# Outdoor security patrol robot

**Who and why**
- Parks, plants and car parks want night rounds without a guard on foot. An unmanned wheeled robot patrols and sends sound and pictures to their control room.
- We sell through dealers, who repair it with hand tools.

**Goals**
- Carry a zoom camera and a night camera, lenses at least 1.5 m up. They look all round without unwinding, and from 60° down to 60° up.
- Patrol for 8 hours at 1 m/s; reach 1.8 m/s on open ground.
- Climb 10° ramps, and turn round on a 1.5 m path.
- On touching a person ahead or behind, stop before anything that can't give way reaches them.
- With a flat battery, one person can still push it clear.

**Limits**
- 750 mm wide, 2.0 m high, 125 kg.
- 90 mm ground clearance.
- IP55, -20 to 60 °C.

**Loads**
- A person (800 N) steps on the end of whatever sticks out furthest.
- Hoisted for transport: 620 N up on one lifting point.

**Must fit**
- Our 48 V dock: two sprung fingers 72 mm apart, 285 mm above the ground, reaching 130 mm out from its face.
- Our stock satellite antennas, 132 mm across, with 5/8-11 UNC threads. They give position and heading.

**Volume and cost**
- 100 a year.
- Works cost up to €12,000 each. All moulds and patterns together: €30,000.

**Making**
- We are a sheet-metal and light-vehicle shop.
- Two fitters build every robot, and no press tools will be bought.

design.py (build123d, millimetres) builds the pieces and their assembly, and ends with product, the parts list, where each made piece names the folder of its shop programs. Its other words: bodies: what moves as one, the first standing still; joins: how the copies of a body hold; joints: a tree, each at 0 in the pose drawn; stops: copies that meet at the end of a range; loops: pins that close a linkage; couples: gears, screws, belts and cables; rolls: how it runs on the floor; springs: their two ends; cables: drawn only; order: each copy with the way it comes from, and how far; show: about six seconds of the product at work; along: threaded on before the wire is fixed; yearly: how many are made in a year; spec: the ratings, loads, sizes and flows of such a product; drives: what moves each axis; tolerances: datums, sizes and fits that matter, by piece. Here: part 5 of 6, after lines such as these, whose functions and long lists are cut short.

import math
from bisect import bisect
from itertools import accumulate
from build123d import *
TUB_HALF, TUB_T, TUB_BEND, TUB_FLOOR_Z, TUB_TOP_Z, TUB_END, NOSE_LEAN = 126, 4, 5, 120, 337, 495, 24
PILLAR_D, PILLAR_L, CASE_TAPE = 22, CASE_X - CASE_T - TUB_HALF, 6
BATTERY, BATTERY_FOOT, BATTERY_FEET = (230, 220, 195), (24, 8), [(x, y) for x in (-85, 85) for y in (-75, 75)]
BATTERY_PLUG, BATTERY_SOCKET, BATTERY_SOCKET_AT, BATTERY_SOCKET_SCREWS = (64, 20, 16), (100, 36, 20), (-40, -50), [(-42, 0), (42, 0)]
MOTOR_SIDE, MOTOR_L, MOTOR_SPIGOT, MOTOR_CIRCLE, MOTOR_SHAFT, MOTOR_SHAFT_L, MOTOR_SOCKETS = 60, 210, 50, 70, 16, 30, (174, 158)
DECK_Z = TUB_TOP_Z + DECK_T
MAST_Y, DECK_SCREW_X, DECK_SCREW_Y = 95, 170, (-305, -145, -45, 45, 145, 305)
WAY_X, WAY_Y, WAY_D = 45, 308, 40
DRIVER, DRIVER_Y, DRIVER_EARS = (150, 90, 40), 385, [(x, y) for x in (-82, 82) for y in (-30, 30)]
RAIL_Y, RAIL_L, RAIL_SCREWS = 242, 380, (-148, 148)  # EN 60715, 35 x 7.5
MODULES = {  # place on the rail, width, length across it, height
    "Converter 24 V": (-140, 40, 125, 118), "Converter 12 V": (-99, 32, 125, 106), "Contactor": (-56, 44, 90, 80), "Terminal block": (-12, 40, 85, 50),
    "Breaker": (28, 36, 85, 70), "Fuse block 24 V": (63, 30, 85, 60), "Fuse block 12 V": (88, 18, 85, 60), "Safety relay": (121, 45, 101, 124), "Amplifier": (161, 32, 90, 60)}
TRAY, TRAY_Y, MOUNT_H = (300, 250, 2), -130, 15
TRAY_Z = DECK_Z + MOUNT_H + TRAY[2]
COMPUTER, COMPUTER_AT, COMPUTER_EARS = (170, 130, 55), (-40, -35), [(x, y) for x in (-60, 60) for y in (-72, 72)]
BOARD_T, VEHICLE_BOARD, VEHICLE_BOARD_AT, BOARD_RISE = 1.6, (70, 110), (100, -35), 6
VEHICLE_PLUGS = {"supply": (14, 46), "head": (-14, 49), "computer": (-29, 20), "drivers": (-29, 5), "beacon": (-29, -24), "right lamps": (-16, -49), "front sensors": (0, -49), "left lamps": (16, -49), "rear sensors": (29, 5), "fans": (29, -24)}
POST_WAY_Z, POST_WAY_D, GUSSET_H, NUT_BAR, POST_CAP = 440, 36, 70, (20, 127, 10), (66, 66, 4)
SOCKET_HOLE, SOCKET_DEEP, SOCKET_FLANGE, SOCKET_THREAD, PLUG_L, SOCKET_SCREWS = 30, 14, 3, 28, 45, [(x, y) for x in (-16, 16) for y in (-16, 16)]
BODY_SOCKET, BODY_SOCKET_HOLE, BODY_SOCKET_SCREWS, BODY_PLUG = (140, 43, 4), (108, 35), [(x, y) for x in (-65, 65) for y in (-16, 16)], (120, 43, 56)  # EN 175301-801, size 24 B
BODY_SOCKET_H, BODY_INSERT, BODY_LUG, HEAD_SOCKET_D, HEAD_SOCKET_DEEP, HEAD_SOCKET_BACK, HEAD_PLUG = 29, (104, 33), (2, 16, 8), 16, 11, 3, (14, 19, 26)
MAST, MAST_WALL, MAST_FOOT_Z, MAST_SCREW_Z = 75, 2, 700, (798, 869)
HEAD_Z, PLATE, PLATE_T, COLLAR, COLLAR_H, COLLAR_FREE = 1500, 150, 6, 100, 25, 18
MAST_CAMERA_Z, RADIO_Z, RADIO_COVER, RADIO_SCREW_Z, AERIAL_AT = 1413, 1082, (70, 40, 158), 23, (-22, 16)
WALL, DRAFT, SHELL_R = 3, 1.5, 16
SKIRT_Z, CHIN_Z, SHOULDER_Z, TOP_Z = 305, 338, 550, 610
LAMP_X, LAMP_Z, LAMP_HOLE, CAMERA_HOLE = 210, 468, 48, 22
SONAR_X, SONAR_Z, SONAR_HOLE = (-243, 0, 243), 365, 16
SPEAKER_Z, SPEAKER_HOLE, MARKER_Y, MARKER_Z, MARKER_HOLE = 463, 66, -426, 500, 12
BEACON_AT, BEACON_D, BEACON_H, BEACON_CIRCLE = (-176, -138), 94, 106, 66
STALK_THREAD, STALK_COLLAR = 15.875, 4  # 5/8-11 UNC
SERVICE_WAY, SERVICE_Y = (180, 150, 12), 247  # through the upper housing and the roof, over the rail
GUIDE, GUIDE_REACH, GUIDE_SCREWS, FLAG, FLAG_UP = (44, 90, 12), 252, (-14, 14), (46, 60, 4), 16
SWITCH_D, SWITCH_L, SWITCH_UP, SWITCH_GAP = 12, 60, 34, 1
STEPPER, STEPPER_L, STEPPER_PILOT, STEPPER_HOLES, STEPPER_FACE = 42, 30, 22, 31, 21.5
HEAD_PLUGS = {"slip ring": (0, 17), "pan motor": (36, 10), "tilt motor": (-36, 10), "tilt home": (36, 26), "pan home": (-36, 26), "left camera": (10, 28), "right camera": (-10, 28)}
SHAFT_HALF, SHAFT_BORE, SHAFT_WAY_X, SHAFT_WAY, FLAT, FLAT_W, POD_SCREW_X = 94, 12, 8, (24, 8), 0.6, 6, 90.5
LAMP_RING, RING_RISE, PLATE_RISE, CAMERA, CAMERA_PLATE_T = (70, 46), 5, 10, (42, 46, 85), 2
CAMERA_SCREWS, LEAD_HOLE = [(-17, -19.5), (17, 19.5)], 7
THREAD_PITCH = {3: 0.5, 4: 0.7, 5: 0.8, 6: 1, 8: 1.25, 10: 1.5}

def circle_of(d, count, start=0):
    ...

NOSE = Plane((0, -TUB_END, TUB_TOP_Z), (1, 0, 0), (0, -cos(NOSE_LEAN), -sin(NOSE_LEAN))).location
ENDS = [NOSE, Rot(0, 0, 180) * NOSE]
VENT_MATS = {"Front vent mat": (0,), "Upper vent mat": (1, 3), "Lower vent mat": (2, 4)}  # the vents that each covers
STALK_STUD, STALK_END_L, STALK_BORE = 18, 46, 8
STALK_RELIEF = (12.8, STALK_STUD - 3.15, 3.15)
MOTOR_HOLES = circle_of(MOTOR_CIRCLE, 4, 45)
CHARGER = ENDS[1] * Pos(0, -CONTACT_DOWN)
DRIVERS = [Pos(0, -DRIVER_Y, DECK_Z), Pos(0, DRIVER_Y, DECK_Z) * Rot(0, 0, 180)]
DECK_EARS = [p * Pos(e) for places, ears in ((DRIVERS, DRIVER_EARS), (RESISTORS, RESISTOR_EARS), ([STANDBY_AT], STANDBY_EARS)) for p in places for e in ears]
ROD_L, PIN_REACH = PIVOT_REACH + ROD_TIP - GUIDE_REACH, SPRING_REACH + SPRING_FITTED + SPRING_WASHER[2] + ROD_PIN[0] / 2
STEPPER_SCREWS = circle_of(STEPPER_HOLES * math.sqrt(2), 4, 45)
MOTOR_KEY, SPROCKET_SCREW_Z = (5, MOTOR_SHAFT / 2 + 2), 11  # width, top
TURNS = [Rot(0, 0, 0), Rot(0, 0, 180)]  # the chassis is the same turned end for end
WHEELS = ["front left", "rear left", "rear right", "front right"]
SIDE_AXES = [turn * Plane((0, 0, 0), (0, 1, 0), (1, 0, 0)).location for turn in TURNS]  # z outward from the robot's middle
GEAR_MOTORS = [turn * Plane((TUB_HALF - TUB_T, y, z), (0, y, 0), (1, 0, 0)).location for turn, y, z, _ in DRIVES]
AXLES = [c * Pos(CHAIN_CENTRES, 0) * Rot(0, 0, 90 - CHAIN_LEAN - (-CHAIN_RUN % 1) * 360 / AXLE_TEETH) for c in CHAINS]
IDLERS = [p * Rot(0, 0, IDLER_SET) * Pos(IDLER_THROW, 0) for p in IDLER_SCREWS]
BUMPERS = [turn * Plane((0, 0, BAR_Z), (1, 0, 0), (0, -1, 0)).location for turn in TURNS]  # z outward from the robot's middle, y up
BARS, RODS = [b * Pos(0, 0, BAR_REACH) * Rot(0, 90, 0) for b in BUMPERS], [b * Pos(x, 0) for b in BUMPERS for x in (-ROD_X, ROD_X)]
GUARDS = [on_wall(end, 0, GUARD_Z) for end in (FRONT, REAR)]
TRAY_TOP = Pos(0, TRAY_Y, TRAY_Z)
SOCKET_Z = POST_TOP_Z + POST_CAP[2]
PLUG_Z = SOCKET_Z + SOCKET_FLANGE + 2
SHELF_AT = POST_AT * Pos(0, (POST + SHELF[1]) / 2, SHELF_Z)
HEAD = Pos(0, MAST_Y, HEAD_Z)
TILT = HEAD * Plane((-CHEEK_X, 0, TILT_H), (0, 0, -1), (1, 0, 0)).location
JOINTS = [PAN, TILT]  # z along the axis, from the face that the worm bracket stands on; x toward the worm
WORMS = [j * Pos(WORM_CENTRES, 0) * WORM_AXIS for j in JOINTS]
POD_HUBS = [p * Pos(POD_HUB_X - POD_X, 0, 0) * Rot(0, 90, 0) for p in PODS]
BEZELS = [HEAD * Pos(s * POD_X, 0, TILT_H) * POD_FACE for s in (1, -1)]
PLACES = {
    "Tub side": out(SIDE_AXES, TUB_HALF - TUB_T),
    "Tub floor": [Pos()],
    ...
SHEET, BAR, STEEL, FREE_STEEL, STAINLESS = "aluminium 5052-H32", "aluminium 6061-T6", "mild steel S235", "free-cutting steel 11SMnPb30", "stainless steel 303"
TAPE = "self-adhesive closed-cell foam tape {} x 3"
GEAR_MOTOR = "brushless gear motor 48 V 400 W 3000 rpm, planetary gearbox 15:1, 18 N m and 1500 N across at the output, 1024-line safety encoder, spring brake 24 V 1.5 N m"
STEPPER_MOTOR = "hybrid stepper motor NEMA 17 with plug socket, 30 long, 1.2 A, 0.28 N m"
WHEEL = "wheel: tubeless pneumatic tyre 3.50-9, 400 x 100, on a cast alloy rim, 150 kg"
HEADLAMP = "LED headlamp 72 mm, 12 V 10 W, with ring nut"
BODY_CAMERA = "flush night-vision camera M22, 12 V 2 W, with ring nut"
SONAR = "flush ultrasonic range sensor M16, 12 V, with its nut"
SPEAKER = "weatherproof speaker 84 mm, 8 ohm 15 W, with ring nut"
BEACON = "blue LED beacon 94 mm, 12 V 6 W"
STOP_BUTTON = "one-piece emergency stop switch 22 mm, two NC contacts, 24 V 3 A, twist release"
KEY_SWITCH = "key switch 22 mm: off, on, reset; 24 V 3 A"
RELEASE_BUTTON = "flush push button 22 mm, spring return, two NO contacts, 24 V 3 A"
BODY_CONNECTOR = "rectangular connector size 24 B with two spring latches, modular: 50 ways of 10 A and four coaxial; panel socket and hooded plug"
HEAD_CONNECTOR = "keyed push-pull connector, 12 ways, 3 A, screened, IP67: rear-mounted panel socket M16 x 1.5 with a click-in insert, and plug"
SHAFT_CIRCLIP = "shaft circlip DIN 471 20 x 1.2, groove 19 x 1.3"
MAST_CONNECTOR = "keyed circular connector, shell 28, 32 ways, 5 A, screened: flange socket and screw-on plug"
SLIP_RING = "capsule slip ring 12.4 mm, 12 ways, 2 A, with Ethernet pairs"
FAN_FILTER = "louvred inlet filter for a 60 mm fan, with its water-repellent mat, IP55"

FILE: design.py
BATTERY_PACK = ("lithium battery pack 48 V 50 Ah in a sealed aluminium case, running from -20 to 60 C and charging from 0 to 60 C, with a heating foil of 100 W behind a thermostat and thermal fuse, "
                "management and protection board on CAN, fuse, thermistor and blind-mate plug")


def made(name, material, finish, **more):
    return {name: {"folder": name.lower().replace(" ", "_"), "material": material, "finish": finish, **more}}


def standard(name, finish="stainless steel"):
    return {"bought": name, "finish": finish}


def unit(name, material, finish, grams, threads=()):
    return {"bought": name, "material": material, "finish": finish, "grams": grams, **({"threads": threads} if threads else {})}


def circlip(name, grams):
    return {**unit(name, "spring steel", "blackened spring steel", grams), "flexible": True}


def thread(outside, d, pitch, start, end):
    return [{"male": outside, "d": d, "pitch": round(pitch, 3), "from": list(start), "to": list(end)}]


def female(d, points, start, end):
    return [t for x, y in points for t in thread(False, d, THREAD_PITCH[d], (x, y, start), (x, y, end))]


def male(d, pitch, length):
    return thread(True, d, pitch, (0, 0, 0), (0, 0, -length))


def nut_thread(d, pitch):
    return thread(False, d, pitch, (0, 0, 0), (0, 0, 6))


def standoff_threads(length, stud):
    return male(3, 0.5, stud) + female(3, [(0, 0)], length, 1)


RADIO_THREADS = thread(False, 6.35, 0.7, (AERIAL_AT[0], -AERIAL_AT[1], WALL + 2), (AERIAL_AT[0], -AERIAL_AT[1], WALL + 10)) + [
    t for s in (-1, 1) for t in thread(False, 4, 0.7, *[(s * (RADIO_COVER[0] / 2 - WALL - x), -10, RADIO_SCREW_Z) for x in (0, 8)])]

# Screws and set screws in metal go in with medium thread lock, unless they touch the ASA shells, which it would crack, or are undone in service. Worms and chains are greased
# Sealant lies under the bezels, the pods' hubs, the stalks' collars, the guards' feet, the tow frames, the charging contacts, the axle housings, the idlers' flanges, the chain covers and the deck, and retaining compound on the dowels
# Lamps, cameras, sensors, speakers, beacon, aerial, inlet louvres and switches come with their own panel gaskets, which aren't drawn
# The stop buttons' heads, the key's barrel and the fans' rotors move as sold; they have no joints here
PIECES = {
    **made("Tub side", SHEET, "#b4b6ba paint"),
    **made("Tub floor", SHEET, "#b4b6ba paint"),
    "Tub nut": standard("CLINCH M5"),
    **made("Tub ear", SHEET, "#b4b6ba paint"),
    "Drain valve": unit("umbrella drain valve 30 mm without preload, for a 6 mm hole in 4 mm sheet", "silicone", "black rubber", 1),
    "Cable saddle": unit("cable tie saddle 24 x 12, with an M5 insert", "PA6", "black plastic", 4, female(5, [(0, 0)], 0, 8)),
    "Saddle screw": standard("ISO7380 M5x10", "blackened steel"),
    **made("Case pillar", BAR, "aluminium"),
    "Inner pillar screw, thread lock": standard("ISO7380 M8x20"),
    "Outer pillar screw, thread lock": standard("ISO7380 M8x20"),
    **made("Chain case", SHEET, "#26272a paint"),
    **made("Case wall", SHEET, "#26272a paint"),
    "Case gasket": unit(TAPE.format(CASE_TAPE), "foam", "black foam", 3),
    "Case nut": standard("CLINCH M6"),
    **made("Chain cover", SHEET, "#26272a paint"),
    "Chain cover screw": standard("ISO7380 M4x8"),
    "Gear motor": unit(GEAR_MOTOR, "steel", "#303236 paint", 3300, female(5, MOTOR_HOLES, 0, -13)),
    "Gear motor shaft": unit(GEAR_MOTOR, "steel", "ground steel", 85),
    "Motor screw, thread lock": standard("ISO4762 M5x12"),
    "Motor sprocket": unit("sprocket 06B-1, 15 teeth, bore 16, keyway 5", "steel C45", "steel", 160, thread(False, 5, 0.8, (17, 0, SPROCKET_SCREW_Z), (MOTOR_KEY[1] + 0.3, 0, SPROCKET_SCREW_Z))),
    "Sprocket set screw": standard("ISO4026 M5x8"),
    "Chain": unit("roller chain 06B-1, simplex, 48 pitches", "steel", "grey steel", 190),
    **made("Idler post", BAR, "aluminium"),
    "Idler bearing outer ring": standard("BEARING 6005"),
    "Idler bearing inner ring": standard("BEARING 6005"),
    "Idler circlip": circlip("shaft circlip DIN 471 25 x 1.2, groove 23.9 x 1.3", 1.9),
    "Idler dowel": standard("ISO2338 8x16"),
    "Idler washer": unit("large washer ISO 7093 M8, 8.4 x 24 x 2", "stainless steel 304", "stainless steel", 6),
    "Idler screw": standard("ISO4762 M8x20"),
    "Idler lock screw": standard("ISO4762 M4x12"),
    **made("Bearing housing", BAR, "black anodised aluminium"),
    "Housing screw, thread lock": standard("ISO4762 M8x16"),
    "Wheel bearing outer ring": standard("BEARING 6205"),
    "Wheel bearing inner ring": standard("BEARING 6205"),
    **made("Bearing spacer", FREE_STEEL, "blackened steel"),
    "Housing circlip": circlip("bore circlip DIN 472 52 x 2, groove 55 x 2.15", 9),
    "Axle seal": unit("rotary shaft seal 32 x 52 x 7, type AS, nbr", "rubber", "black rubber", 19),
    **made("Axle", "steel C45", "blackened steel"),
    "Axle key": unit("parallel key DIN 6885 A 8 x 7 x 22", "steel C45", "steel", 9),
    **made("Sprocket spacer", FREE_STEEL, "blackened steel"),
    "Axle sprocket": unit("sprocket 06B-1, 30 teeth, bore 24, keyway 8", "steel C45", "steel", 440),
    "Axle nut, thread lock": standard("ISO4035 M20x1.5"),
    **made("Wheel hub", BAR, "aluminium"),
    "Wheel stud": standard("ISO4762 M10x35"),
    **made("Hub washer", STEEL, "zinc steel"),
    "Hub screw, thread lock": standard("ISO4762 M10x25"),
    "Rim": unit(WHEEL, "aluminium A356", "chrome", 1850),
    "Tyre": unit(WHEEL, "rubber", "black rubber", 2300),
    "Wheel nut": standard("DIN1587 M10", "chrome"),
    "Hub cap": unit("snap-on wheel centre cap for a 56 mm pilot", "ABS", "chrome", 20),
    **made("Tow bar", STEEL, "black paint"),
    **made("Tow upright", STEEL, "black paint"),
    **made("Rod sleeve", STEEL, "black paint"),
    "Tow screw": standard("ISO4762 M6x16"),
    **made("Rod guide", SHEET, "aluminium"),
    "Guide screw": standard("ISO7380 M6x16"),
    **made("Rod bush", "acetal (POM)", "black plastic"),
    "Rod wiper": unit("rod wiper seal 18 x 26 x 5, nbr", "rubber", "black rubber", 2),
    **made("Bumper bar", "stainless steel 304", "black paint"),
    **made("Pivot lug", "stainless steel 304", "black paint"),
    **made("Slotted lug", "stainless steel 304", "black paint"),
    "Pivot pin": unit("slotted spring pin ISO 8752 8 x 32, heavy duty", "stainless spring steel 301", "stainless steel", 8),
    "Bumper plug": unit("domed rubber tube plug for 32 x 2 round tube", "rubber EPDM", "black rubber", 12),
    **made("Bumper rod", "alloy steel 42CrMo4", "chrome"),
    "Bumper buffer": unit("hollow rubber buffer 32 x 25, for an 18 mm rod", "rubber EPDM", "black rubber", 16),
    **made("Bumper spring", "stainless steel 304", "stainless steel"),
    "Rod washer": unit("plain washer ISO 7089 M18, 19 x 34 x 3", "stainless steel 304", "stainless steel", 15),
    "Rod pin": unit("slotted spring pin ISO 8752 4 x 30, heavy duty", "stainless spring steel 301", "stainless steel", 1.9),
    **made("Rod flag", STEEL, "zinc steel"),
    "Flag screw": standard("ISO4762 M6x16"),
    "Bumper switch": unit("fail-safe inductive switch M12 x 1, flush, 4 mm, 24 V, two self-tested outputs, PL d, IP67", "stainless steel 303", "stainless steel", 45, thread(True, SWITCH_D, 1, (0, 0, 0), (0, 0, 45))),
    "Bumper lock nut": standard("ISO4035 M12x1"),
    **made("Contact insulator", "acetal (POM)", "black plastic"),
    "Insulator screw": standard("ISO7380 M5x20"),
    **made("Charging contact", "copper", "nickel"),
    "Contact screw": standard("ISO10642 M4x25"),
    "Contact sleeve": unit("spacer sleeve 4.3 x 8 x 10", "brass", "nickel", 3),
    "Contact washer": unit("large washer ISO 7093 M4, 4.3 x 12 x 1", "brass", "nickel", 0.8),
    "Contact lug": unit("angled crimp ring terminal M4, 4 to 6 mm2", "copper", "tin", 3),
    "Contact nut": standard("ISO10511 M4"),
    "Battery": unit(BATTERY_PACK, "aluminium", "#24508c paint", 15000, female(8, BATTERY_FEET, 0, 15)),
    "Battery screw, thread lock": standard("ISO7380 M8x16"),
    **made("Battery hatch", SHEET, "#b4b6ba paint"),
    "Hatch gasket": unit(TAPE.format(6), "foam", "black foam", 3),
    "Hatch nut": standard("STANDOFF M6x6"),
    "Hatch screw": standard("ISO7380 M6x12"),
    "Lowering screw": standard("ISO4017 M6x50"),
    "Battery socket": unit("floating blind-mate battery socket 60 V: two 80 A, two 20 A and six signal contacts, touch-proof", "PBT-GF30", "black plastic", 110, female(5, BATTERY_SOCKET_SCREWS, 0, -12)),
    "Battery socket screw": standard("ISO7380 M5x12"),
    **made("Deck", SHEET, "#26272a paint"),
    "Deck screw, thread lock": standard("ISO7380 M6x16"),
    "Deck nut": standard("CLINCH M4"),
    "Grommet": unit("rubber grommet 40 x 32 x 3", "rubber EPDM", "black rubber", 4),
    "Motor driver": unit("dual brushless servo driver 48 V, 2 x 20 A, CAN, with safe torque off, safe speed and direction signals, brake outputs and brake chopper", "aluminium", "black anodised aluminium", 650),
    "Brake resistor": unit("aluminium-clad brake resistor 10 ohm, 50 W lasting", "aluminium", "aluminium", 110),
    "Standby battery": unit("standby battery 24 V 2 Ah, with its own charger, protection board, fuse and thermistor", "ABS", "dark grey plastic", 450),
    "Fan": unit("fan 60 x 60 x 25, 12 V 2 W, 38 m3/h", "PBT-GF30", "black plastic", 55),
    "Inlet louvre": unit(FAN_FILTER, "ASA", "black plastic", 11),
    "Inlet mat": unit(FAN_FILTER, "felt", "black felt", 2),
    "Fan screw": standard("TAPPING 4.8x16"),
    "Rail": unit("DIN rail EN 60715 35 x 7.5, 380 long", "steel", "zinc steel", 130),
    "Rail screw": standard("ISO7380 M4x8"),
    "Breaker": unit("DC circuit breaker and isolator 2-pole 60 V 50 A, for DIN rail", "PC V0", "light grey plastic", 240),
    "Contactor": unit("DC contactor 48 V 63 A with precharge, coil 24 V, for DIN rail", "PC V0", "dark grey plastic", 380),
    "Safety relay": unit("configurable safety relay 24 V, 20 inputs, four two-channel outputs of 4 A, for DIN rail", "PC V0", "yellow plastic", 260),
    "Terminal block": unit("fused distribution block 60 V 63 A, for DIN rail", "PC V0", "grey plastic", 150),
    "Fuse block 24 V": unit("five-way fuse block 32 V, fuses of 2 A and 4 A, for DIN rail", "PC V0", "grey plastic", 85),
    "Fuse block 12 V": unit("three-way fuse block 32 V, fuses of 1 A, 2 A and 5 A, for DIN rail", "PC V0", "grey plastic", 50),
    "Converter 24 V": unit("DC converter 48 V to 24 V 10 A, for DIN rail", "PC V0", "#9aa0a8 plastic", 620),
    "Converter 12 V": unit("DC converter 48 V to 12 V 10 A, for DIN rail", "PC V0", "#9aa0a8 plastic", 480),
    "Amplifier": unit("audio amplifier 24 V 2 x 15 W, for DIN rail", "PC V0", "black plastic", 140),
    "Rubber mount": unit("rubber buffer 15 x 15, type C, M4 female both ends", "rubber", "black rubber", 7, female(4, [(0, 0)], 0, 6) + female(4, [(0, 0)], MOUNT_H, MOUNT_H - 6)),
    "Lower mount screw": standard("ISO7380 M4x8"),
    **made("Tray", SHEET, "aluminium"),
    "Tray screw": standard("ISO7380 M4x6"),
    "Tray nut": standard("CLINCH M4"),
    "Computer": unit("fanless industrial computer and video recorder 24 V 35 W, with inertial unit", "aluminium", "black anodised aluminium", 1500),
    "Router": unit("industrial router with Ethernet switch 12 V 6 W", "steel", "#3b5b8c paint", 350),
    "Satellite receiver": unit("dual-antenna satellite receiver 12 V 3 W", "aluminium", "aluminium", 220),
    "Unit screw": standard("ISO7380 M4x8"),
    "Tray standoff": standard("STANDOFF M3x8"),
    **made("Vehicle board", "FR4", "green plastic"),
    "Vehicle board screw": standard("ISO7380 M3x6"),
    **made("Pedestal channel", STEEL, "grey paint"),
    **made("Pedestal post", STEEL, "grey paint"),
    **made("Gusset", STEEL, "grey paint"),
    **made("Side gusset", STEEL, "grey paint"),
    **made("Nut bar", STEEL, "grey paint"),
    **made("Post cap", STEEL, "grey paint"),
    **made("Mast rest", STEEL, "grey paint"),
    **made("Socket shelf", STEEL, "grey paint"),
    "Body socket": unit(BODY_CONNECTOR, "aluminium", "grey paint", 260),
    "Body socket screw": standard("ISO7380 M4x10"),
    "Body plug": unit(BODY_CONNECTOR, "aluminium", "grey paint", 340),
    "Post grommet": unit("rubber grommet 36 x 28 x 4", "rubber EPDM", "black rubber", 4),
    "Mast socket": unit(MAST_CONNECTOR, "zinc", "nickel", 60, thread(True, SOCKET_THREAD, 1.5, (0, 0, SOCKET_FLANGE + 14), (0, 0, SOCKET_FLANGE))),
    "Socket screw": standard("ISO7380 M3x8"),
    "Mast plug": unit(MAST_CONNECTOR, "zinc", "nickel", 80, thread(False, SOCKET_THREAD, 1.5, (0, 0, 0), (0, 0, 14))),
    "Pedestal screw, thread lock": standard("ISO7380 M6x20"),
    **made("Shell", "ASA", "white plastic"),
    **made("Front arch liner", "ASA", "black plastic"),
    **made("Rear arch liner", "ASA", "black plastic"),
    **made("Sill", "ASA", "black plastic"),
    "Sill gasket": unit(TAPE.format(8), "foam", "black foam", 4),
    "End gasket": unit(TAPE.format(3), "foam", "black foam", 0.6),
    **made("Guard hoop", "aluminium 6063-T6", "black paint"),
    **made("Guard post", SHEET, "black paint"),
    "Guard screw": standard("ISO7380 M6x20"),
    "Guard sleeve": unit("spacer sleeve 6.4 x 10 x 3", "stainless steel 303", "stainless steel", 1.1),
    **made("Bulkhead", SHEET, "aluminium"),
    **made("Bulkhead rib", SHEET, "aluminium"),
    "Bulkhead nut": standard("CLINCH M6"),
    "Shell washer": standard("ISO7089 M6"),
    "Shell screw, thread lock": standard("ISO7380 M6x25"),
    "Headlamp": unit(HEADLAMP, "aluminium", "#38393c paint", 190, male(LAMP_HOLE, 1.5, 20)),
    "Headlamp lens": unit(HEADLAMP, "PC", "clear", 22),
    "Headlamp nut": unit(HEADLAMP, "PA6", "black plastic", 6, nut_thread(LAMP_HOLE, 1.5)),
    "Body camera": unit(BODY_CAMERA, "aluminium", "black paint", 45, male(CAMERA_HOLE, 1, 20)),
    "Body camera nut": unit(BODY_CAMERA, "PA6", "black plastic", 3, nut_thread(CAMERA_HOLE, 1)),
    "Ultrasonic sensor": unit(SONAR, "PA6", "grey plastic", 12, male(SONAR_HOLE, 1, 20)),
    "Ultrasonic sensor nut": unit(SONAR, "PA6", "black plastic", 2, nut_thread(SONAR_HOLE, 1)),
    "Speaker": unit(SPEAKER, "ASA", "black plastic", 260, male(SPEAKER_HOLE, 2, 20)),
    "Speaker nut": unit(SPEAKER, "PA6", "black plastic", 8, nut_thread(SPEAKER_HOLE, 2)),
    "Side marker": unit("self-adhesive LED side marker lamp 12 V 0.5 W", "acrylic", "#a51e14 plastic", 18),
    "Beacon base": unit(BEACON, "ASA", "black plastic", 170, female(5, circle_of(BEACON_CIRCLE, 3), 0, 12)),
    "Beacon dome": unit(BEACON, "PC", "#2440e0 plastic", 90),
    "Beacon screw": standard("ISO7380 M5x12"),
    **made("Stalk", "aluminium 6063-T6", "#dcdde0 paint"),
    **made("Stalk end", BAR, "aluminium", threads=thread(True, STALK_THREAD, 25.4 / 11, (0, 0, 0), (0, 0, STALK_RELIEF[1]))),
    **made("Stalk plate", SHEET, "aluminium"),
    "Stalk nut": unit("slotted round nut 5/8-11 UNC", "stainless steel 304", "stainless steel", 14, nut_thread(STALK_THREAD, 25.4 / 11)),
    "Satellite antenna": unit("satellite survey antenna 132 mm, 5/8-11 mount, 5 V", "ASA", "white plastic", 330, thread(False, STALK_THREAD, 25.4 / 11, (0, 0, 0), (0, 0, STALK_STUD + 2))),
    **made("Upper housing", "ASA", "white plastic"),
    "Housing gasket": unit(TAPE.format(5), "foam", "grey foam", 1),
    **made("Coaming", "ASA", "black plastic"),
    **made("Lid frame", SHEET, "aluminium"),
    "Lid standoff": standard("STANDOFF M4x8"),
    "Lid gasket": unit(TAPE.format(6), "foam", "grey foam", 2),
    **made("Service lid", SHEET, "white paint"),
    "Lid screw": standard("ISO7380 M4x10"),
    **made("Cleat", SHEET, "aluminium"),
    "Cleat nut": standard("CLINCH M5"),
    "Cleat washer": unit("large washer ISO 7093 M5, 5.3 x 15 x 1.2", "stainless steel 304", "stainless steel", 1.5),
    "Cleat screw": standard("ISO7380 M5x12"),
    "Stop button": unit(STOP_BUTTON, "PA6", "yellow plastic", 42, male(22, 1.5, 47)),
    "Stop button head": unit(STOP_BUTTON, "PA6", "red plastic", 14),
    "Key switch": unit(KEY_SWITCH, "PA6", "black plastic", 45, male(22, 1.5, 47)),
    "Key switch barrel": unit(KEY_SWITCH, "zinc", "chrome", 18),
    "Release button": unit(RELEASE_BUTTON, "PA6", "black plastic", 42, male(22, 1.5, 47)),

    "Release button head": unit(RELEASE_BUTTON, "PA6", "black plastic", 3),
    **made("Switch plate", SHEET, "aluminium"),
    "Switch nut": unit("fixing ring M22 x 1.5 for panel switches", "PA6", "grey plastic", 3, nut_thread(22, 1.5)),
    **{name: unit("self-adhesive water-repellent filter mat, 2 mm", "felt", "black felt", 1) for name in VENT_MATS},
    **made("Mast seal", "rubber EPDM", "black rubber"),
    **made("Mast", "aluminium 6063-T6", "white paint"),
    "Mast screw, thread lock": standard("ISO7380 M8x16"),
    "Mast camera": unit("self-adhesive wide-angle camera with microphone, 12 V 2 W", "ASA", "#2a211c plastic", 30),
    "Radio": unit("Wi-Fi bridge 5 GHz, 12 V 5 W", "aluminium", "aluminium", 160, RADIO_THREADS),
    "Radio grommet": unit("sealing grommet 12 x 5 x 2", "rubber EPDM", "black rubber", 0.6),
    "Radio screw": standard("TAPPING 4.2x9.5"),
    **made("Radio cover", "PA12", "white paint"),
    "Radio cover screw": standard("ISO7380 M4x10"),
    "Aerial": unit("whip aerial 5 GHz, glass-fibre sleeve, SMA", "PA6-GF30", "white plastic", 20, male(6.35, 0.7, 6)),
    **made("Mast plate", SHEET, "white paint"),
    "Head socket": unit(HEAD_CONNECTOR, "brass", "nickel", 22, male(HEAD_SOCKET_D, 1.5, HEAD_SOCKET_DEEP)),
    "Head socket nut": unit("thin panel nut M16x1.5, hexagon 19, 2.8 thick, brass", "brass", "nickel", 3, thread(False, HEAD_SOCKET_D, 1.5, (0, 0, 0), (0, 0, 2.8))),
    "Head plug": unit(HEAD_CONNECTOR, "brass", "nickel", 25),
    **made("Mast collar", "foam", "black foam"),
    "Collar standoff": unit("hexagon standoff M6 x 25, female both ends", "stainless steel 303", "stainless steel", 23, female(6, [(0, 0)], COLLAR_H, 0)),
    "Collar screw": standard("ISO7380 M6x16"),
    **made("Head plate", SHEET, "#8f9694 paint"),
    "Foot screw": standard("ISO10642 M6x16"),
    **made("Pan foot", BAR, "aluminium"),
    "Spindle screw": standard("ISO4762 M4x10"),
    **made("Pan spindle", STAINLESS, "stainless steel"),
    **made("Pan hub", BAR, "aluminium"),
    "Skirt gasket": unit("self-adhesive closed-cell foam tape 8 x 6", "foam", "grey foam", 2),
    "Pan seal": unit("rotary shaft seal 24 x 32 x 7, type A, nbr", "rubber", "black rubber", 6),
    "Pan shim": unit("bearing shim 26 x 32 x 0.5", "spring steel", "steel", 1),
    "Pan circlip": circlip("bore circlip DIN 472 32 x 1.2, groove 33.7 x 1.3", 2),
    **made("Pan spacer", STAINLESS, "stainless steel"),
    "Head bearing outer ring": standard("BEARING 6804"),
    "Head bearing inner ring": standard("BEARING 6804"),
    "Slip ring": unit(SLIP_RING, "PA6", "black plastic", 10),
    "Slip ring rotor": unit(SLIP_RING, "PA6", "black plastic", 2),
    **made("Slip ring stay", SHEET, "aluminium"),
    "Stay screw": standard("ISO7380 M3x8"),
    **made("Clutch collar", STAINLESS, "stainless steel"),
    **made("Worm wheel", "phosphor bronze", "bronze"),
    "Clutch spring": unit("disc spring 40 x 20.4 x 1, light series, 1020 N as fitted", "spring steel", "blackened spring steel", 7.3),
    "Clutch washer": unit("shim ring 20 x 28 x 2, steel, DIN 988", "spring steel", "steel", 4.7),
    "Clutch circlip": circlip(SHAFT_CIRCLIP, 1.3),
    "Wheel set screw": standard("ISO4026 M5x5"),
    "Home magnet": standard("MAGNET 4x2"),
    "Home switch": unit("Hall home switch 3.3 V, 12 x 12 x 7", "PBT-GF30", "black plastic", 2),
    "Home switch screw": standard("ISO7380 M3x12"),
    **made("Worm bracket", BAR, "aluminium"),
    "Bracket dowel": standard("ISO2338 4x14"),
    "Pan bracket screw": standard("ISO4762 M4x16"),
    "Tilt bracket screw": standard("ISO4762 M4x20"),
    "Stepper": unit(STEPPER_MOTOR, "steel", "black paint", 205, female(3, STEPPER_SCREWS, 0, -4)),
    "Stepper shaft": unit(STEPPER_MOTOR, "stainless steel 303", "ground steel", 4),
    "Stepper screw": standard("ISO4762 M3x8"),
    **made("Worm", "steel C45", "steel"),
    "Worm set screw": standard("ISO4026 M3x3"),
    "Worm bearing outer ring": standard("BEARING 625"),
    "Worm bearing inner ring": standard("BEARING 625"),
    **made("Keeper plate", "stainless steel 304", "stainless steel"),
    "Keeper screw": standard("ISO7380 M3x8"),
    "Worm nut": standard("ISO10511 M4"),
    **made("Cheek", BAR, "aluminium"),
    "Cheek dowel": standard("ISO2338 4x14"),
    "Cheek screw": standard("ISO4762 M5x20"),
    "Head board standoff": unit("hexagon standoff M3 x 6, male and female", "brass", "nickel", 1.3, standoff_threads(BOARD_RISE, 6)),
    **made("Head board", "FR4", "green plastic"),
    "Head board screw": standard("ISO7380 M3x6"),
    **made("Tilt shaft", "stainless steel 304", "stainless steel"),
    "Tilt circlip": circlip(SHAFT_CIRCLIP, 1.3),
    **made("Stop collar", STAINLESS, "stainless steel"),
    "Stop collar screw": standard("ISO4762 M5x10"),
    "Tilt stop screw": standard("ISO4762 M6x10"),
    **made("Head cover", "aluminium A356", "#b9c2c0 paint"),
    "Cover gasket": unit("self-adhesive closed-cell foam tape 3.5 x 2", "foam", "grey foam", 1),
    "Cover screw": standard("ISO4762 M4x16"),
    "Tilt seal": unit("rotary shaft seal 20 x 35 x 7, type A, nbr", "rubber", "black rubber", 9),
    "Breather": unit("membrane breather vent 6 mm", "PA6", "dark grey plastic", 1),
    **made("Pod", "aluminium A356", "#dfe1e0 paint"),
    **made("Pod hub", BAR, "aluminium"),
    "Pod hub screw": standard("ISO7380 M3x10"),
    "Pod set screw": standard("ISO4026 M4x5"),
    **made("Bezel", BAR, "#a9adb0 paint"),
    "Bezel screw": standard("ISO7380 M3x20"),
    "Pod window": unit("coated glass window 72 x 2", "glass", "clear", 20),
    **made("Lens hood", "PA12", "black plastic"),
    "Ring standoff": unit("hexagon standoff M3 x 5, male and female", "brass", "nickel", 1.1, standoff_threads(RING_RISE, 5)),
    **made("Lamp ring", "FR4", "black plastic"),
    "Plate standoff": unit("hexagon standoff M3 x 10, male and female", "brass", "nickel", 2, standoff_threads(PLATE_RISE, 5)),
    **made("Camera plate", SHEET, "black anodised aluminium"),
    "Lead grommet": unit("rubber grommet 7 x 4 x 2", "rubber EPDM", "black rubber", 0.3),
    "Camera plate screw": standard("ISO7380 M3x6"),
    "Zoom camera": unit("HD network zoom camera block 20x, 12 V 4 W", "aluminium", "black paint", 260, female(3, CAMERA_SCREWS, 0, -6)),
    "Infrared camera": unit("infrared night camera block, 12 V 3 W", "aluminium", "black paint", 240, female(3, CAMERA_SCREWS, 0, -6)),
    "Camera screw": standard("ISO7380 M3x6"),
}


def every(*names):
    return [f"{name}-{k + 1}" for name in names for k in range(len(PLACES[name]))]


def share(k, of, *names):
    """The k-th of so many equal shares of each piece's copies."""
    return [c for name in names for i, c in enumerate(every(name)) if i * of // len(PLACES[name]) == k]


def place_of(copy):
    name, _, number = copy.rpartition("-")
    return PLACES[name][int(number) - 1]


def point(place, *local):
    return [round(v, 3) for v in (place * Pos(*local)).position]


def way(place, local=(0, 0, 1)):
    return [round(v, 6) for v in (place * Pos(local)).position - place.position]


def put(names, travel=40, side=(0, 0, 1)):
    """Steps that bring copies in from a side, given in their own axes; those that come the same way share a step."""
    steps = {}
    for copy in every(names) if isinstance(names, str) else names:
        steps.setdefault(tuple(way(place_of(copy), side)), []).append(copy)
    return [{"put": group, "from": list(side), "travel": travel} for side, group in steps.items()]


def group(name, steps, side, travel):
    """Builds a group aside, then brings it in."""
    return [{"group": name, "steps": steps}, {"put": ["@" + name], "from": list(side), "travel": travel}]


def from_below(names, *moves):
    """Into the shell through its open underside."""
    return {"put": names, "path": [*map(list, moves), [0, 0, SKIRT_Z - TOP_Z]]}


def from_above(names, *moves):
    """Into the tub before the deck is on."""
    return {"put": names, "path": [*map(list, moves), [0, 0, 260]]}


def first(copy):
    return [{"put": [copy]}]


def pair(k, of, travel, *names, side=(0, 0, 1)):
    """The parts of one bought unit, in one step."""
    return [{"put": share(k, of, *names), "from": way(place_of(share(k, of, names[0])[0]), side), "travel": travel}]


BACK, ABOVE, BELOW = (0, 0, -1), (0, 0, 1), (0, 0, -1)
WHEEL_RINGS, IDLER_RINGS, HEAD_RINGS, WORM_RINGS = ([f"{name} bearing {ring} ring" for ring in ("outer", "inner")] for name in ("Wheel", "Idler", "Head", "Worm"))


def motor_steps(k):
    def mine(name):
        return share(k, 4, name)
    inward = way(GEAR_MOTORS[k], (0, 0, -MOTOR_SHAFT_L - 1))
    return [from_above(mine("Gear motor") + mine("Gear motor shaft"), inward), *put(mine("Motor screw, thread lock")), *put(mine("Motor sprocket"), side=BACK), *put(mine("Sprocket set screw"), 15)]


def axle_steps(k):
    def mine(name):
        return share(k, 4, name)
    inside = [*first(*mine("Bearing housing")), *pair(2 * k, 8, 100, *WHEEL_RINGS), *put(mine("Bearing spacer"), 90), *pair(2 * k + 1, 8, 40, *WHEEL_RINGS),
              *put(mine("Housing circlip"), 20), *put(mine("Axle seal"), 15, BACK), *put(mine("Axle"), 150)]
    return [*group(WHEELS[k] + " axle", inside, way(AXLES[k]), 80), *put(mine("Housing screw, thread lock")), *put(mine("Sprocket spacer"), 70, BACK),
            *put(mine("Axle key")[:1], 12), *put(mine("Axle sprocket"), 70, BACK), *put(mine("Axle nut, thread lock"))]


def idler_steps(k):
    def mine(name):
        return share(k, 4, name)
    idler = [*first(*mine("Idler post")), *pair(k, 4, 20, *IDLER_RINGS, side=BACK), *put(mine("Idler circlip"), 20), *put(mine("Idler dowel"), 20, BACK)]
    return [*group(WHEELS[k] + " idler", idler, way(IDLERS[k], BACK), 30), *put(mine("Idler washer"), 20), *put(mine("Idler screw")), *put(mine("Idler lock screw"))]


def case_steps(k):
    steps = [*first(f"Chain case-{k + 1}"), *put(share(k, 2, "Case nut"), 8), *put(share(k, 2, "Case wall"), 60, BACK), *put([f"Drain valve-{k + 3}"], 10),
             *[s for j in (2 * k, 2 * k + 1) for s in axle_steps(j) + idler_steps(j)]]
    return [*put(share(k, 2, "Case gasket"), 10), *group(f"chain case {k + 1}", steps, way(SIDE_AXES[k]), 100), *put(share(k, 2, "Outer pillar screw, thread lock"))]


def hub_steps(k):
    def mine(name):
        return share(k, 4, name)
    return [*put(mine("Axle key")[1:], 12), *group(WHEELS[k] + " hub", [*first(*mine("Wheel hub")), *put(mine("Wheel stud"), 45)], way(AXLES[k]), 50), *put(mine("Hub washer")), *put(mine("Hub screw, thread lock"))]


def rod_steps(k):
    def mine(name):
        return share(k, 4, name)
    guide = [*first(*mine("Rod guide")), *put(mine("Rod bush")[1:], 20), *put(mine("Bumper switch"), 20), *put(mine("Bumper lock nut"), 60)]
    along = way(RODS[k], (0, 0, GUIDE_REACH - PIN_REACH))
    return [*put(mine("Rod pin"), 30), from_above(mine("Rod washer"), along), from_above(mine("Bumper spring"), along), *group(f"rod guide {k + 1}", guide, way(RODS[k], BACK), 70),
            *put(mine("Rod flag"), 15, BACK), *put(mine("Flag screw"), 25)]


def bumper_steps(k):
    def mine(name):
        return share(k, 2, name)
    frame = [*first(*mine("Tow bar")), *put(mine("Tow upright")[:1], 30, BACK), *put(mine("Tow upright")[1:], 30), *put(mine("Rod sleeve"), 30, (0, -1, 0)), *put(mine("Rod bush")[::2], 20), *put(mine("Rod wiper"), 10, BACK)]
    bar = [*first(*mine("Bumper bar")), *put(mine("Pivot lug") + mine("Slotted lug"), 20, (0, -1, 0)), *put(mine("Bumper plug")),
           *put(mine("Bumper rod"), 40, BACK), *put(mine("Pivot pin"), 40, BACK), *put(mine("Bumper buffer"), ROD_L, BACK)]
    return [*group(f"tow frame {k + 1}", frame, way(ENDS[k]), 30), *put(mine("Tow screw"), 25), *group(f"bumper {k + 1}", bar, way(BUMPERS[k]), ROD_L), *rod_steps(2 * k), *rod_steps(2 * k + 1)]


def guard_steps(k):
    def mine(name):
        return share(k, 2, name)
    return [*put(mine("Guard sleeve"), 10, BACK), *group(f"guard {k + 1}", [*first(*mine("Guard hoop")), *put(mine("Guard post"), 40, (-1, 0, 0))], way(GUARDS[k]), 60),
            *group(f"bulkhead {k + 1}", [*first(*mine("Bulkhead")), *put(mine("Bulkhead nut"), 10), *put(mine("Bulkhead rib"), 70, (1, 0, 0))], way(GUARDS[k], BACK), 40), from_below(mine("Guard screw"), way(GUARDS[k], (0, 0, -90)))]


def stalk_steps(k):
    return [*group(f"stalk {k + 1}", [*first(f"Stalk-{k + 1}"), *put(share(k, 2, "Stalk end"), side=BACK), *put([f"Satellite antenna-{k + 1}"])], ABOVE, 40), from_below([f"Stalk nut-{k + 1}"], (0, 0, -25), (-60, 0, 0))]


def worm_steps(k):
    def mine(name):
        return share(k, 2, name)
    motor = [{"put": mine("Stepper") + mine("Stepper shaft")}, *put(mine("Worm"), 30), *put(mine("Worm set screw"), 10)]
    steps = [*first(*mine("Worm bracket")), *pair(k, 2, 15, *WORM_RINGS), *put(mine("Keeper plate"), 12), *put(mine("Keeper screw"), 12), *group(f"stepper {k + 1}", motor, way(WORMS[k], BACK), 60), *put(mine("Stepper screw"), 10), *put(mine("Worm nut"), 12)]
    return [*group(f"worm drive {k + 1}", steps, way(JOINTS[k], (1, 0, 0)), 60), *put(mine("Bracket dowel"), 20, BACK), *put(["Pan bracket screw", "Tilt bracket screw"][k])]


def clutch_steps(k, travel):
    collar = [*first(*share(k, 2, "Clutch collar")), *put(share(k, 2, "Home magnet"), 5)]
    return [*group(f"clutch collar {k + 1}", collar, way(JOINTS[k]), travel), *[s for copy in share(k, 2, "Worm wheel", "Clutch spring", "Clutch washer") for s in put([copy], travel)]]


def pod_steps(k):
    def mine(name):
        return share(k, 2, name)
    camera = [*first(*mine("Camera plate")), *put(mine("Lead grommet"), 10), *put(["Zoom camera", "Infrared camera"][k], 40, BACK), *put(mine("Camera screw"), 12)]
    front = [*first(*mine("Bezel")), *put(mine("Pod window")), *put(mine("Lens hood")), *put(mine("Ring standoff")), *put(mine("Lamp ring"), 20, BACK), *put(mine("Plate standoff")),
             *group(f"camera {k + 1}", camera, way(BEZELS[k], BACK), 40), *put(mine("Camera plate screw"), 12)]
    shell = [*first(*mine("Pod")), *put(mine("Pod hub"), 30, BACK), *put(mine("Pod hub screw"))]
    return [*group(f"pod {k + 1}", shell, way(POD_HUBS[k]), 40), *put(mine("Pod set screw"), 10), *group(f"pod front {k + 1}", front, way(BEZELS[k]), 130), *put(mine("Bezel screw"))]


def cover_steps(k):
    steps = [*first(f"Head cover-{k + 1}"), *put(share(k, 2, "Tilt seal"), 15, BACK), *put(share(k, 2, "Breather"), 15), *put(share(k, 2, "Cover gasket"), 10, (-1, 0, 0))]
    return [*group(f"cover {k + 1}", steps, way(TURNS[k], (1, 0, 0)), 120), *put(share(k, 2, "Cover screw"))]


def each(steps, count):
    return [step for k in range(count) for step in steps(k)]


TILT_STEPS = [
    *first("Cheek-1"), *pair(2, 4, 20, *HEAD_RINGS), *put(["Home switch-2"]), *put(["Home switch screw-2"]), *put("Tilt shaft", 70), *put(["Tilt circlip-1"], 50, BACK),
    *clutch_steps(1, 2 * SHAFT_HALF), *put(["Tilt circlip-2"], SHAFT_HALF + 30), *put(["Wheel set screw-2"], 5), *worm_steps(1), *put("Stop collar", 70), *put("Stop collar screw"), *put(["Tilt circlip-3"], 60),
    *group("board cheek", [*first("Cheek-2"), *pair(3, 4, 20, *HEAD_RINGS), *put("Tilt stop screw"), *put("Head board standoff"), *put("Head board"), *put("Head board screw")], way(TILT), 70)]
HEAD_STEPS = [
    *first("Pan hub-1"), *pair(1, 4, 45, *HEAD_RINGS, side=BACK), *put("Pan spacer", 40, BACK), *pair(0, 4, 30, *HEAD_RINGS, side=BACK), *put("Pan shim", 20, BACK), *put("Pan circlip", 20, BACK), *put("Pan seal", 20, BACK),
    *clutch_steps(0, 40), *worm_steps(0), *put("Pan spindle", 90, BACK), *put("Clutch circlip"),
    *put(["Wheel set screw-1"], 10), *put(["Home switch-1"], 30, (0, -1, 0)), *put(["Home switch screw-1"], 12),
    *pair(0, 1, 40, "Slip ring", "Slip ring rotor"), *put("Slip ring stay"), *put("Stay screw"), *put("Cheek dowel"), *group("tilt unit", TILT_STEPS, ABOVE, 80), *put("Cheek screw"),
    *put("Skirt gasket", 60, BACK), *put("Pan foot", 20, BACK), *put("Spindle screw"), *group("head plate", [*first("Head plate-1"), *put("Head socket"), *put("Head socket nut")], BELOW, 20),
    *put("Foot screw"), *each(cover_steps, 2), *each(pod_steps, 2), *put("Head plug")]
UPPER_STEPS = [
    *first("Upper housing-1"), *put("Mast seal", 200, BACK), *group("lid frame", [*first("Lid frame-1"), *put("Lid standoff", 15, BACK)], BELOW, 200), *put(every(*VENT_MATS), 30), *put("Switch plate", 30),
    *[s for k in range(6) for s in group(f"cleat {k + 1}", [*first(f"Cleat-{k + 1}"), *put([f"Cleat nut-{k + 1}"], 8)], BELOW, 60)],
    *[s for k in range(2) for s in pair(k, 2, 60, "Stop button", "Stop button head")], *pair(0, 1, 60, "Key switch", "Key switch barrel"), *pair(0, 1, 60, "Release button", "Release button head"), *put("Switch nut", 55)]
SHELL_STEPS = [
    *first("Shell-1"), *put("Stalk plate", 40, BACK), *[s for k in range(2) for s in pair(k, 2, 60, "Headlamp", "Headlamp lens")], *put("Headlamp nut", 50), *put("Body camera", 50), *put("Body camera nut"),
    *put("Ultrasonic sensor"), *put("Ultrasonic sensor nut"), *each(guard_steps, 2),
    *put("Speaker", 50), *put("Speaker nut", 50), *put("Side marker"), *pair(0, 1, 20, "Beacon base", "Beacon dome"), *put("Beacon screw"), *put("Coaming"),
    {"put": every("Housing gasket"), "from": list(ABOVE), "travel": 10}, *group("upper housing", UPPER_STEPS, ABOVE, 160), *put("Cleat washer"), *put("Cleat screw"), *each(stalk_steps, 2),
    {"put": every("Sill"), "from": list(BELOW), "travel": 60}, *put("Front arch liner", 110, BACK), *put("Rear arch liner", 110, BACK)]
TRAY_STEPS = [*first("Tray-1"), *put("Tray nut", 10), *put("Tray standoff", 15, BACK), *put("Vehicle board"), *put("Vehicle board screw"), *put(every("Computer", "Router", "Satellite receiver")), *put(every("Unit screw")[len(DECK_EARS):])]
DECK_STEPS = [*first("Deck-1"), *put("Deck nut", 10), *put("Grommet", 15), *put("Sill gasket", 10), *put("End gasket", 10), *put("Battery socket", 30, BACK), *put("Battery socket screw"), *put("Rubber mount"), *put("Lower mount screw"),
              *put("Fan"), *[s for k in range(2) for s in pair(k, 2, 20, "Inlet louvre", "Inlet mat")], *put("Fan screw"),
              *put(every("Motor driver", "Brake resistor", "Standby battery")), *put(every("Unit screw")[:len(DECK_EARS)]), *put("Rail"), *put("Rail screw"), *[s for name in MODULES for s in put(name, 20)]]
PEDESTAL_STEPS = [*first("Pedestal channel-1"), *put("Pedestal post"), *put(every("Gusset", "Side gusset"), 80, (0, 1, 0)), *put("Nut bar", 140, (0, -1, 0)), *put("Post cap"), *put("Mast rest", 10), *put("Socket shelf", 20, (0, 1, 0)),
                  *put("Post grommet", 15), *put("Mast socket"), *put("Socket screw"), *put("Body socket"), *put("Body socket screw")]
CHARGER_STEPS = [*first("Contact insulator-1"), *put("Contact sleeve"), *put("Charging contact"), *put("Contact screw"), *put("Contact washer"), *put("Contact lug"), *put("Contact nut")]
MAST_STEPS = [*first("Mast-1"), *put("Mast plate"), *put("Mast camera"), *put("Radio grommet", 15), *put("Radio", 40, (0, -1, 0)), *put("Radio screw"), *put("Radio cover", 60, (0, -1, 0)), *put("Radio cover screw"), *put("Aerial"),
              *put(["Mast collar-1"]), *put(["Mast collar-2"]), *put("Collar standoff"), *put(every("Collar screw")[:4])]
# Service: breaker, fuses, terminals and the shell's one plug lie under the service lid. The head's covers slide aside once the pods are off.
# A chain is tightened with its wheel and cover off: the idler's screw is eased, its flange is turned on through the window, and the lock screw goes into the next hole.
# The robot is lifted by a four-leg sling of 2 m on the guards' upper tubes, beside their posts and 170 above its centre of gravity. The pull goes through the bulkheads into the tub's ears.
# The robot charges at its dock; a worn pack is changed in the workshop, on stands. Two long screws let it down 40, out of its socket and on to a jack, and draw it up again.
# The mast's harness is 400 longer than the mast and hangs out of its foot, so its plug is screwed on before the mast is lowered.
# The slip ring's lead is cut to length; the insert on its end passes the spindle's bore and clicks into the head's socket.
# The head's plug waits tied to a standoff, is drawn 150 out of the mast to be plugged in, and its lead coils back as the head is set down.
# A chain is laid round its sprockets from above, before the deck is on, and closed with a connecting link, which is drawn as a plain one
ORDER = [
    *first("Tub floor-1"), *put("Tub nut", 10), *put("Hatch nut", 10, BACK), *put("Tub side"), *put("Tub ear", 20), *put(share(0, 3, "Drain valve"), 10), *put("Cable saddle", 15), *put("Saddle screw"), *put("Case pillar"), *put("Inner pillar screw, thread lock"),
    *each(bumper_steps, 2), *put("Guide screw"), *[s for k in (0, 2, 1, 3) for s in motor_steps(k)], *each(case_steps, 2),
    *[{"put": [c], "in_place": "threaded"} for c in every("Chain")], *put("Chain cover", 20), *put("Chain cover screw", 20), *each(hub_steps, 4),
    *group("charger", CHARGER_STEPS, way(CHARGER), 30), *put("Insulator screw"),
    *group("deck", DECK_STEPS, ABOVE, 40), *put("Deck screw, thread lock"),
    *group("pedestal", PEDESTAL_STEPS, ABOVE, 160), *put("Pedestal screw, thread lock"),
    *group("tray", TRAY_STEPS, ABOVE, 40), *put("Tray screw"),
    *group("body", SHELL_STEPS, ABOVE, 640), *put("Shell washer"), *put("Shell screw, thread lock"), {"put": every("Body plug"), "path": [[0, 0, 25], [0, SERVICE_Y - SHELF_AT.position.Y, 0], [0, 0, 260]]},
    *put("Mast plug"), *group("mast", MAST_STEPS, ABOVE, 280), *put("Mast screw, thread lock"), *group("head", HEAD_STEPS, ABOVE, 60), *put(every("Collar screw")[4:]),
    *group("battery", [*first("Battery hatch-1"), *put("Hatch gasket", 10), *put(share(2, 3, "Drain valve"), 10), *put("Battery"), *put("Battery screw, thread lock")], BELOW, 220), *put("Lowering screw", 60), *put("Hatch screw"),
    *group("lid", [*first("Service lid-1"), *put("Lid gasket", 10, BACK)], ABOVE, 20), *put("Lid screw"),
    *[s for k in range(4) for s in pair(k, 4, 120, "Rim", "Tyre")], *put("Wheel nut"), *put("Hub cap")]

BUMPER_NAMES, ROD_NAMES = ["front bumper", "rear bumper"], ["front right rod", "front left rod", "rear left rod", "rear right rod"]
WORM_PARTS = ["Stepper shaft", "Worm", "Worm set screw", "Worm bearing inner ring", "Worm nut"]
BODIES = {
    "frame": [],
    **{f"{name} wheel": share(k, 4, "Axle", "Axle key", "Axle nut, thread lock", "Axle sprocket", "Sprocket spacer", "Bearing spacer", "Wheel bearing inner ring", "Wheel hub", "Wheel stud", "Hub washer", "Hub screw, thread lock", "Rim", "Tyre", "Wheel nut", "Hub cap") for k, name in enumerate(WHEELS)},
    **{f"{name} motor": share(k, 4, "Gear motor shaft", "Motor sprocket", "Sprocket set screw") for k, name in enumerate(WHEELS)},
    **{f"{name} idler": share(k, 4, "Idler bearing outer ring") for k, name in enumerate(WHEELS)},
    **{name: share(k, 4, "Bumper rod", "Pivot pin", "Bumper buffer", "Rod washer", "Rod pin", "Rod flag", "Flag screw") for k, name in enumerate(ROD_NAMES)},
    **{name: share(k, 2, "Bumper bar", "Pivot lug", "Slotted lug", "Bumper plug") for k, name in enumerate(BUMPER_NAMES)},
    "pan": every("Pan hub", "Skirt gasket", "Bracket dowel", "Tilt stop screw", "Pan seal", "Pan shim", "Pan circlip", "Head bearing outer ring", "Slip ring rotor", "Slip ring stay", "Stay screw", "Home switch", "Home switch screw", "Worm bracket", "Pan bracket screw", "Tilt bracket screw",
                 "Stepper", "Stepper screw", "Worm bearing outer ring", "Keeper plate", "Keeper screw", "Cheek", "Cheek dowel", "Cheek screw", "Head board standoff", "Head board", "Head board screw", "Head cover", "Cover gasket", "Cover screw", "Tilt seal", "Breather"),
    "tilt": share(1, 2, "Clutch collar", "Worm wheel", "Clutch spring", "Clutch washer", "Wheel set screw", "Home magnet", "Head bearing inner ring") + every(
        "Tilt shaft", "Tilt circlip", "Stop collar", "Stop collar screw", "Pod", "Pod hub", "Pod hub screw", "Pod set screw", "Bezel", "Bezel screw", "Pod window", "Lens hood", "Ring standoff", "Lamp ring", "Plate standoff", "Camera plate", "Lead grommet", "Camera plate screw",
        "Zoom camera", "Infrared camera", "Camera screw"),
    "pan worm": share(0, 2, *WORM_PARTS),
    "tilt worm": share(1, 2, *WORM_PARTS),
}


def joined(how, name, other):
    """Each copy of a piece, to the copy of another piece that it belongs to."""
    return [[c, o, how] for k, o in enumerate(every(other)) for c in share(k, len(PLACES[other]), name)]


JOINS = [
    # MIG and TIG fillet welds, unbroken and tight on tub and chain cases; tow frames and bumpers are welded in jigs
    *[j for name, other in [("Tub side", "Tub floor"), ("Pedestal post", "Pedestal channel"), ("Gusset", "Pedestal channel"), ("Gusset", "Pedestal post"), ("Nut bar", "Pedestal post"), ("Post cap", "Pedestal post"),
                            ("Mast rest", "Pedestal post"), ("Socket shelf", "Pedestal post"), ("Tow upright", "Tow bar"), ("Rod sleeve", "Tow upright"), ("Guard post", "Guard hoop"),
                            ("Mast plate", "Mast"), ("Case wall", "Chain case"), ("Side gusset", "Pedestal channel"), ("Side gusset", "Pedestal post"), ("Bulkhead rib", "Bulkhead"),
                            ("Pivot lug", "Bumper bar"), ("Slotted lug", "Bumper bar")] for j in joined("weld", name, other)],
    *[[ear, f"Tub side-{1 + (place_of(ear).position.X < 0)}", "weld"] for ear in every("Tub ear")],
    # Self-clinching nuts, bearing rings, seals, plugs, pins and dowels
    *[j for name, other in [("Tub nut", "Tub floor"), ("Hatch nut", "Tub floor"), ("Case nut", "Chain case"), ("Deck nut", "Deck"), ("Tray nut", "Tray"), ("Tray standoff", "Tray"),
                            ("Bulkhead nut", "Bulkhead"), ("Cleat nut", "Cleat"), ("Lid standoff", "Lid frame"), ("Wheel bearing inner ring", "Axle"), ("Axle seal", "Bearing housing"), ("Bumper plug", "Bumper bar"),
                            ("Bumper buffer", "Bumper rod"), ("Rod pin", "Bumper rod"), ("Pan seal", "Pan hub"), ("Tilt seal", "Head cover"), ("Cheek dowel", "Pan hub"),
                            ("Pivot pin", "Bumper rod"), ("Idler dowel", "Idler post")] for j in joined("press", name, other)],
    *[[valve, seat, "press"] for valve, seat in zip(every("Drain valve"), 2 * ["Tub floor-1"] + every("Case wall") + 2 * ["Battery hatch-1"])],
    *[[wiper, bush, "press"] for wiper, bush in zip(every("Rod wiper"), every("Rod bush")[::2])],
    *[[f"Rod bush-{k + 1}", f"Rod {('sleeve', 'guide')[k % 2]}-{k // 2 + 1}", "press"] for k in range(8)],
    *[[f"Bracket dowel-{k + 1}", ("Pan hub-1", "Cheek-1")[k // 2], "press"] for k in range(4)],
    # Structural acrylic adhesive; polyurethane sealant on seals, glass, the sills' seams and all round the radio cover's rim; tapes, mats, markers and the mast's camera are self-adhesive
    *[j for name, other in [("Front arch liner", "Shell"), ("Rear arch liner", "Shell"), ("Side marker", "Shell"), ("Cleat", "Upper housing"), ("Mast seal", "Upper housing"), ("Stalk end", "Stalk"), ("Mast camera", "Mast"),
                            ("Radio cover", "Mast"), ("Slip ring", "Pan spindle"), ("Slip ring rotor", "Slip ring stay"), ("Home magnet", "Clutch collar"), ("Breather", "Head cover"), ("Coaming", "Shell"), ("Lid frame", "Upper housing"),
                            ("Pod window", "Bezel"), ("Lens hood", "Bezel"), ("Sill", "Shell"), ("Front arch liner", "Sill"), ("Rear arch liner", "Sill"), ("Stalk plate", "Shell"), ("Switch plate", "Upper housing"),
                            ("Housing gasket", "Shell"), ("Sill gasket", "Deck"), ("End gasket", "Deck"), ("Hatch gasket", "Battery hatch"), ("Lid gasket", "Service lid"), ("Cover gasket", "Head cover"), ("Skirt gasket", "Pan hub"),
                            ("Case gasket", "Tub side"), *[(mat, "Upper housing") for mat in VENT_MATS]] for j in joined("glue", name, other)],
    ["Mast collar-1", "Mast plate-1", "glue"], ["Mast collar-2", "Mast collar-1", "glue"],
    *[[f"Head bearing outer ring-{k + 1}", seat, "press"] for k, seat in enumerate(("Pan hub-1", "Pan hub-1", "Cheek-1", "Cheek-2"))],
    *[[f"Head bearing inner ring-{k}", "Tilt shaft-1", "glue"] for k in (3, 4)],  # retaining compound
    *[j for name in MODULES for j in joined("snap", name, "Rail")], *joined("snap", "Hub cap", "Wheel hub"), *joined("snap", "Body plug", "Body socket"),
]


def hinge(name, on, place, axis, **more):
    return {"name": name, "type": "hinge", "on": on, "moves": name, "at": point(place), "axis": list(axis), **more}


def cable(d, colour, *corners, bodies=("frame",)):
    """A cable through corners, each rounded to three diameters or more. bodies: the one that holds each corner; the last holds the rest."""
    line = [Vector(c) for c in corners]
    ways = [(b - a).normalized() for a, b in zip(line, line[1:])]
    spots = [(0, line[0], ways[0])]
    for k, (u, v) in enumerate(zip(ways, ways[1:]), 1):
        reach = 3.2 * d * math.tan(math.radians(u.get_angle(v)) / 2)
        spots += [(k, line[k] - u * reach, u), (k, line[k] + v * reach, v)]
    spots.append((len(ways), line[-1], ways[-1]))
    return {"d": d, "finish": f"{colour} plastic", "through": [[bodies[min(k, len(bodies) - 1)], [round(c, 2) for c in p], [round(c, 4) for c in u]] for k, p, u in spots]}


def lead(place, x, y, start, end):
    """Where a cable leaves a part along its z, and its first corner."""
    return [point(place, x, y, start), point(place, x, y, end)]


def rise(x, y, z, top):
    return [(x, y, z), (x, y, top)]


def terminal(name, side, shift, top):
    """On a rail module's front (-1) or rear (1) shoulder."""
    x, _, across, high = MODULES[name]
    return rise(x + shift, RAIL_Y + side * (across / 2 - 8), DECK_Z + high - 14, top)


def port(at, size, x, y, top):
    """On top of a unit on the tray."""
    return rise(at[0] + x, TRAY_Y + at[1] + y, TRAY_Z + size[2], top)


def computer_port(turn, x, z, reach):
    """In the computer's front face, or one turned from it."""
    half = COMPUTER[1 - turn // 90 % 2] / 2
    return lead(TRAY_TOP * Pos(COMPUTER_AT) * Rot(0, 0, turn) * Rot(90, 0, 0), x, z - TRAY_Z, half, half + reach)


def driver_port(k, x, reach):
    return lead(DRIVERS[k] * Rot(-90, 0, 0), x, -24, DRIVER[1] / 2, DRIVER[1] / 2 + reach)


def battery_port(x, reach):
    """In the rear face of the battery's socket."""
    return lead(PLACES["Battery socket"][0] * Rot(-90, 0, 0), x, 11, BATTERY_SOCKET[1] / 2, reach)


def stepper_port(k):
    return lead(WORMS[k] * Pos(0, 0, 7 - STEPPER_FACE - STEPPER_L) * Rot(-90, 0, 0), 0, 0, STEPPER / 2 + 3, STEPPER / 2 + 14.5)


def vehicle_plug(name, top):
    return lead(PLACES["Vehicle board"][0], *VEHICLE_PLUGS[name], BOARD_T, top - TRAY_Z - BOARD_RISE)


def head_plug(name, reach):
    return lead(PLACES["Head board"][0], *HEAD_PLUGS[name], BOARD_T, BOARD_T + reach)


def in_head(*points):
    return [point(HEAD, *p) for p in points]


def link(d, colour, start, *rest, bodies=("frame",)):
    """From one lead, past any corners, to another lead."""
    return cable(d, colour, *start, *rest[:-1], *rest[-1][::-1], bodies=bodies)


def motor_cable(k, socket, d, colour):
    x, y, z = point(GEAR_MOTORS[k], MOTOR_SIDE / 2 + 24, 0, -socket)
    way_y, face_y = (math.copysign(v, y) for v in (WAY_Y + 5, DRIVER_Y - DRIVER[1] / 2))
    return cable(d, colour, (x, y, z), (x, way_y, z), (x, way_y, DECK_Z + 24), (x, face_y, DECK_Z + 24))


def bumper_cable(k):
    """Each switch has its own lead to the safety relay. The front ones are tied to the saddles, clear of the rods."""
    s, start = 2 * (k % 2) - 1, lead(PLACES["Bumper switch"][k], 0, 0, SWITCH_L, SWITCH_L + 30)
    if k < 2:
        under_deck = [point(NOSE, 3 * s, -down, -TUB_T - 10) for down in (90, 14)] + [(WAY_X - 2, -420, 300 + 4 * s)]
        onward = rise(WAY_X - 2, 9 - 3 * s - WAY_Y, 300 + 4 * s, 392 + 3 * s) + [(172 + 3 * s, -270 - 3 * s, 392), (172 + 3 * s, 100, 392), (150 + 3 * s, 160, 470)]
        return link(3.5, "black", start, *under_deck, *onward, terminal("Safety relay", -1, 16 + 3 * s, 470))
    return link(3.5, "black", start, (-s * 60, 345, 276), *rise(WAY_X - 8 * s, WAY_Y - 6, 276, 468 + 3 * s), terminal("Safety relay", 1, -15 - 3 * s, 468 + 3 * s))


def up_the_post(d, colour, start, x, y, z, side):
    """In through the post's front (-1) or rear (1) hole, z from its middle, to the mast's socket."""
    return cable(d, colour, *start, (x, MAST_Y + 55 * side, POST_WAY_Z + z), (x, MAST_Y + y, POST_WAY_Z + z), (x, MAST_Y + y, SOCKET_Z - SOCKET_DEEP))


def up_the_mast(d, colour, x, y, top, *end):
    return cable(d, colour, *rise(x, MAST_Y + y, PLUG_Z + PLUG_L, top), *end)


def mast_coil(z, turns):
    """The corners of loose turns inside the mast, from z upward."""
    return [(x, MAST_Y + y, z + 16 * k) for k, (x, y) in enumerate(turns * circle_of(MAST - 5, 4, 45))]


def body_port(column, row, up, turn=True):
    """A place on top of the shell's plug (up = 1) or under its socket (-1). Leads turn aside one over the other, the middle ones furthest out."""
    x, y, z = point(SHELF_AT, 15 * column, 8 * row, BODY_SOCKET_H + BODY_PLUG[2] if up > 0 else -SOCKET_DEEP)
    level = z + up * (16.5 + 6 * (3 - abs(column)))
    return rise(x, y, z, level) + [(math.copysign(135 - 10 * abs(column), column) + 4 * row, y, level)] * bool(column and turn)


def from_shell(d, colour, column, row, fitting, *onward):
    """Two cables: from a fitting in the shell to the plug, and from the socket on to its unit."""
    return [link(d, colour, fitting, body_port(column, row, 1)), link(d, colour, body_port(column, row, -1), *onward)]
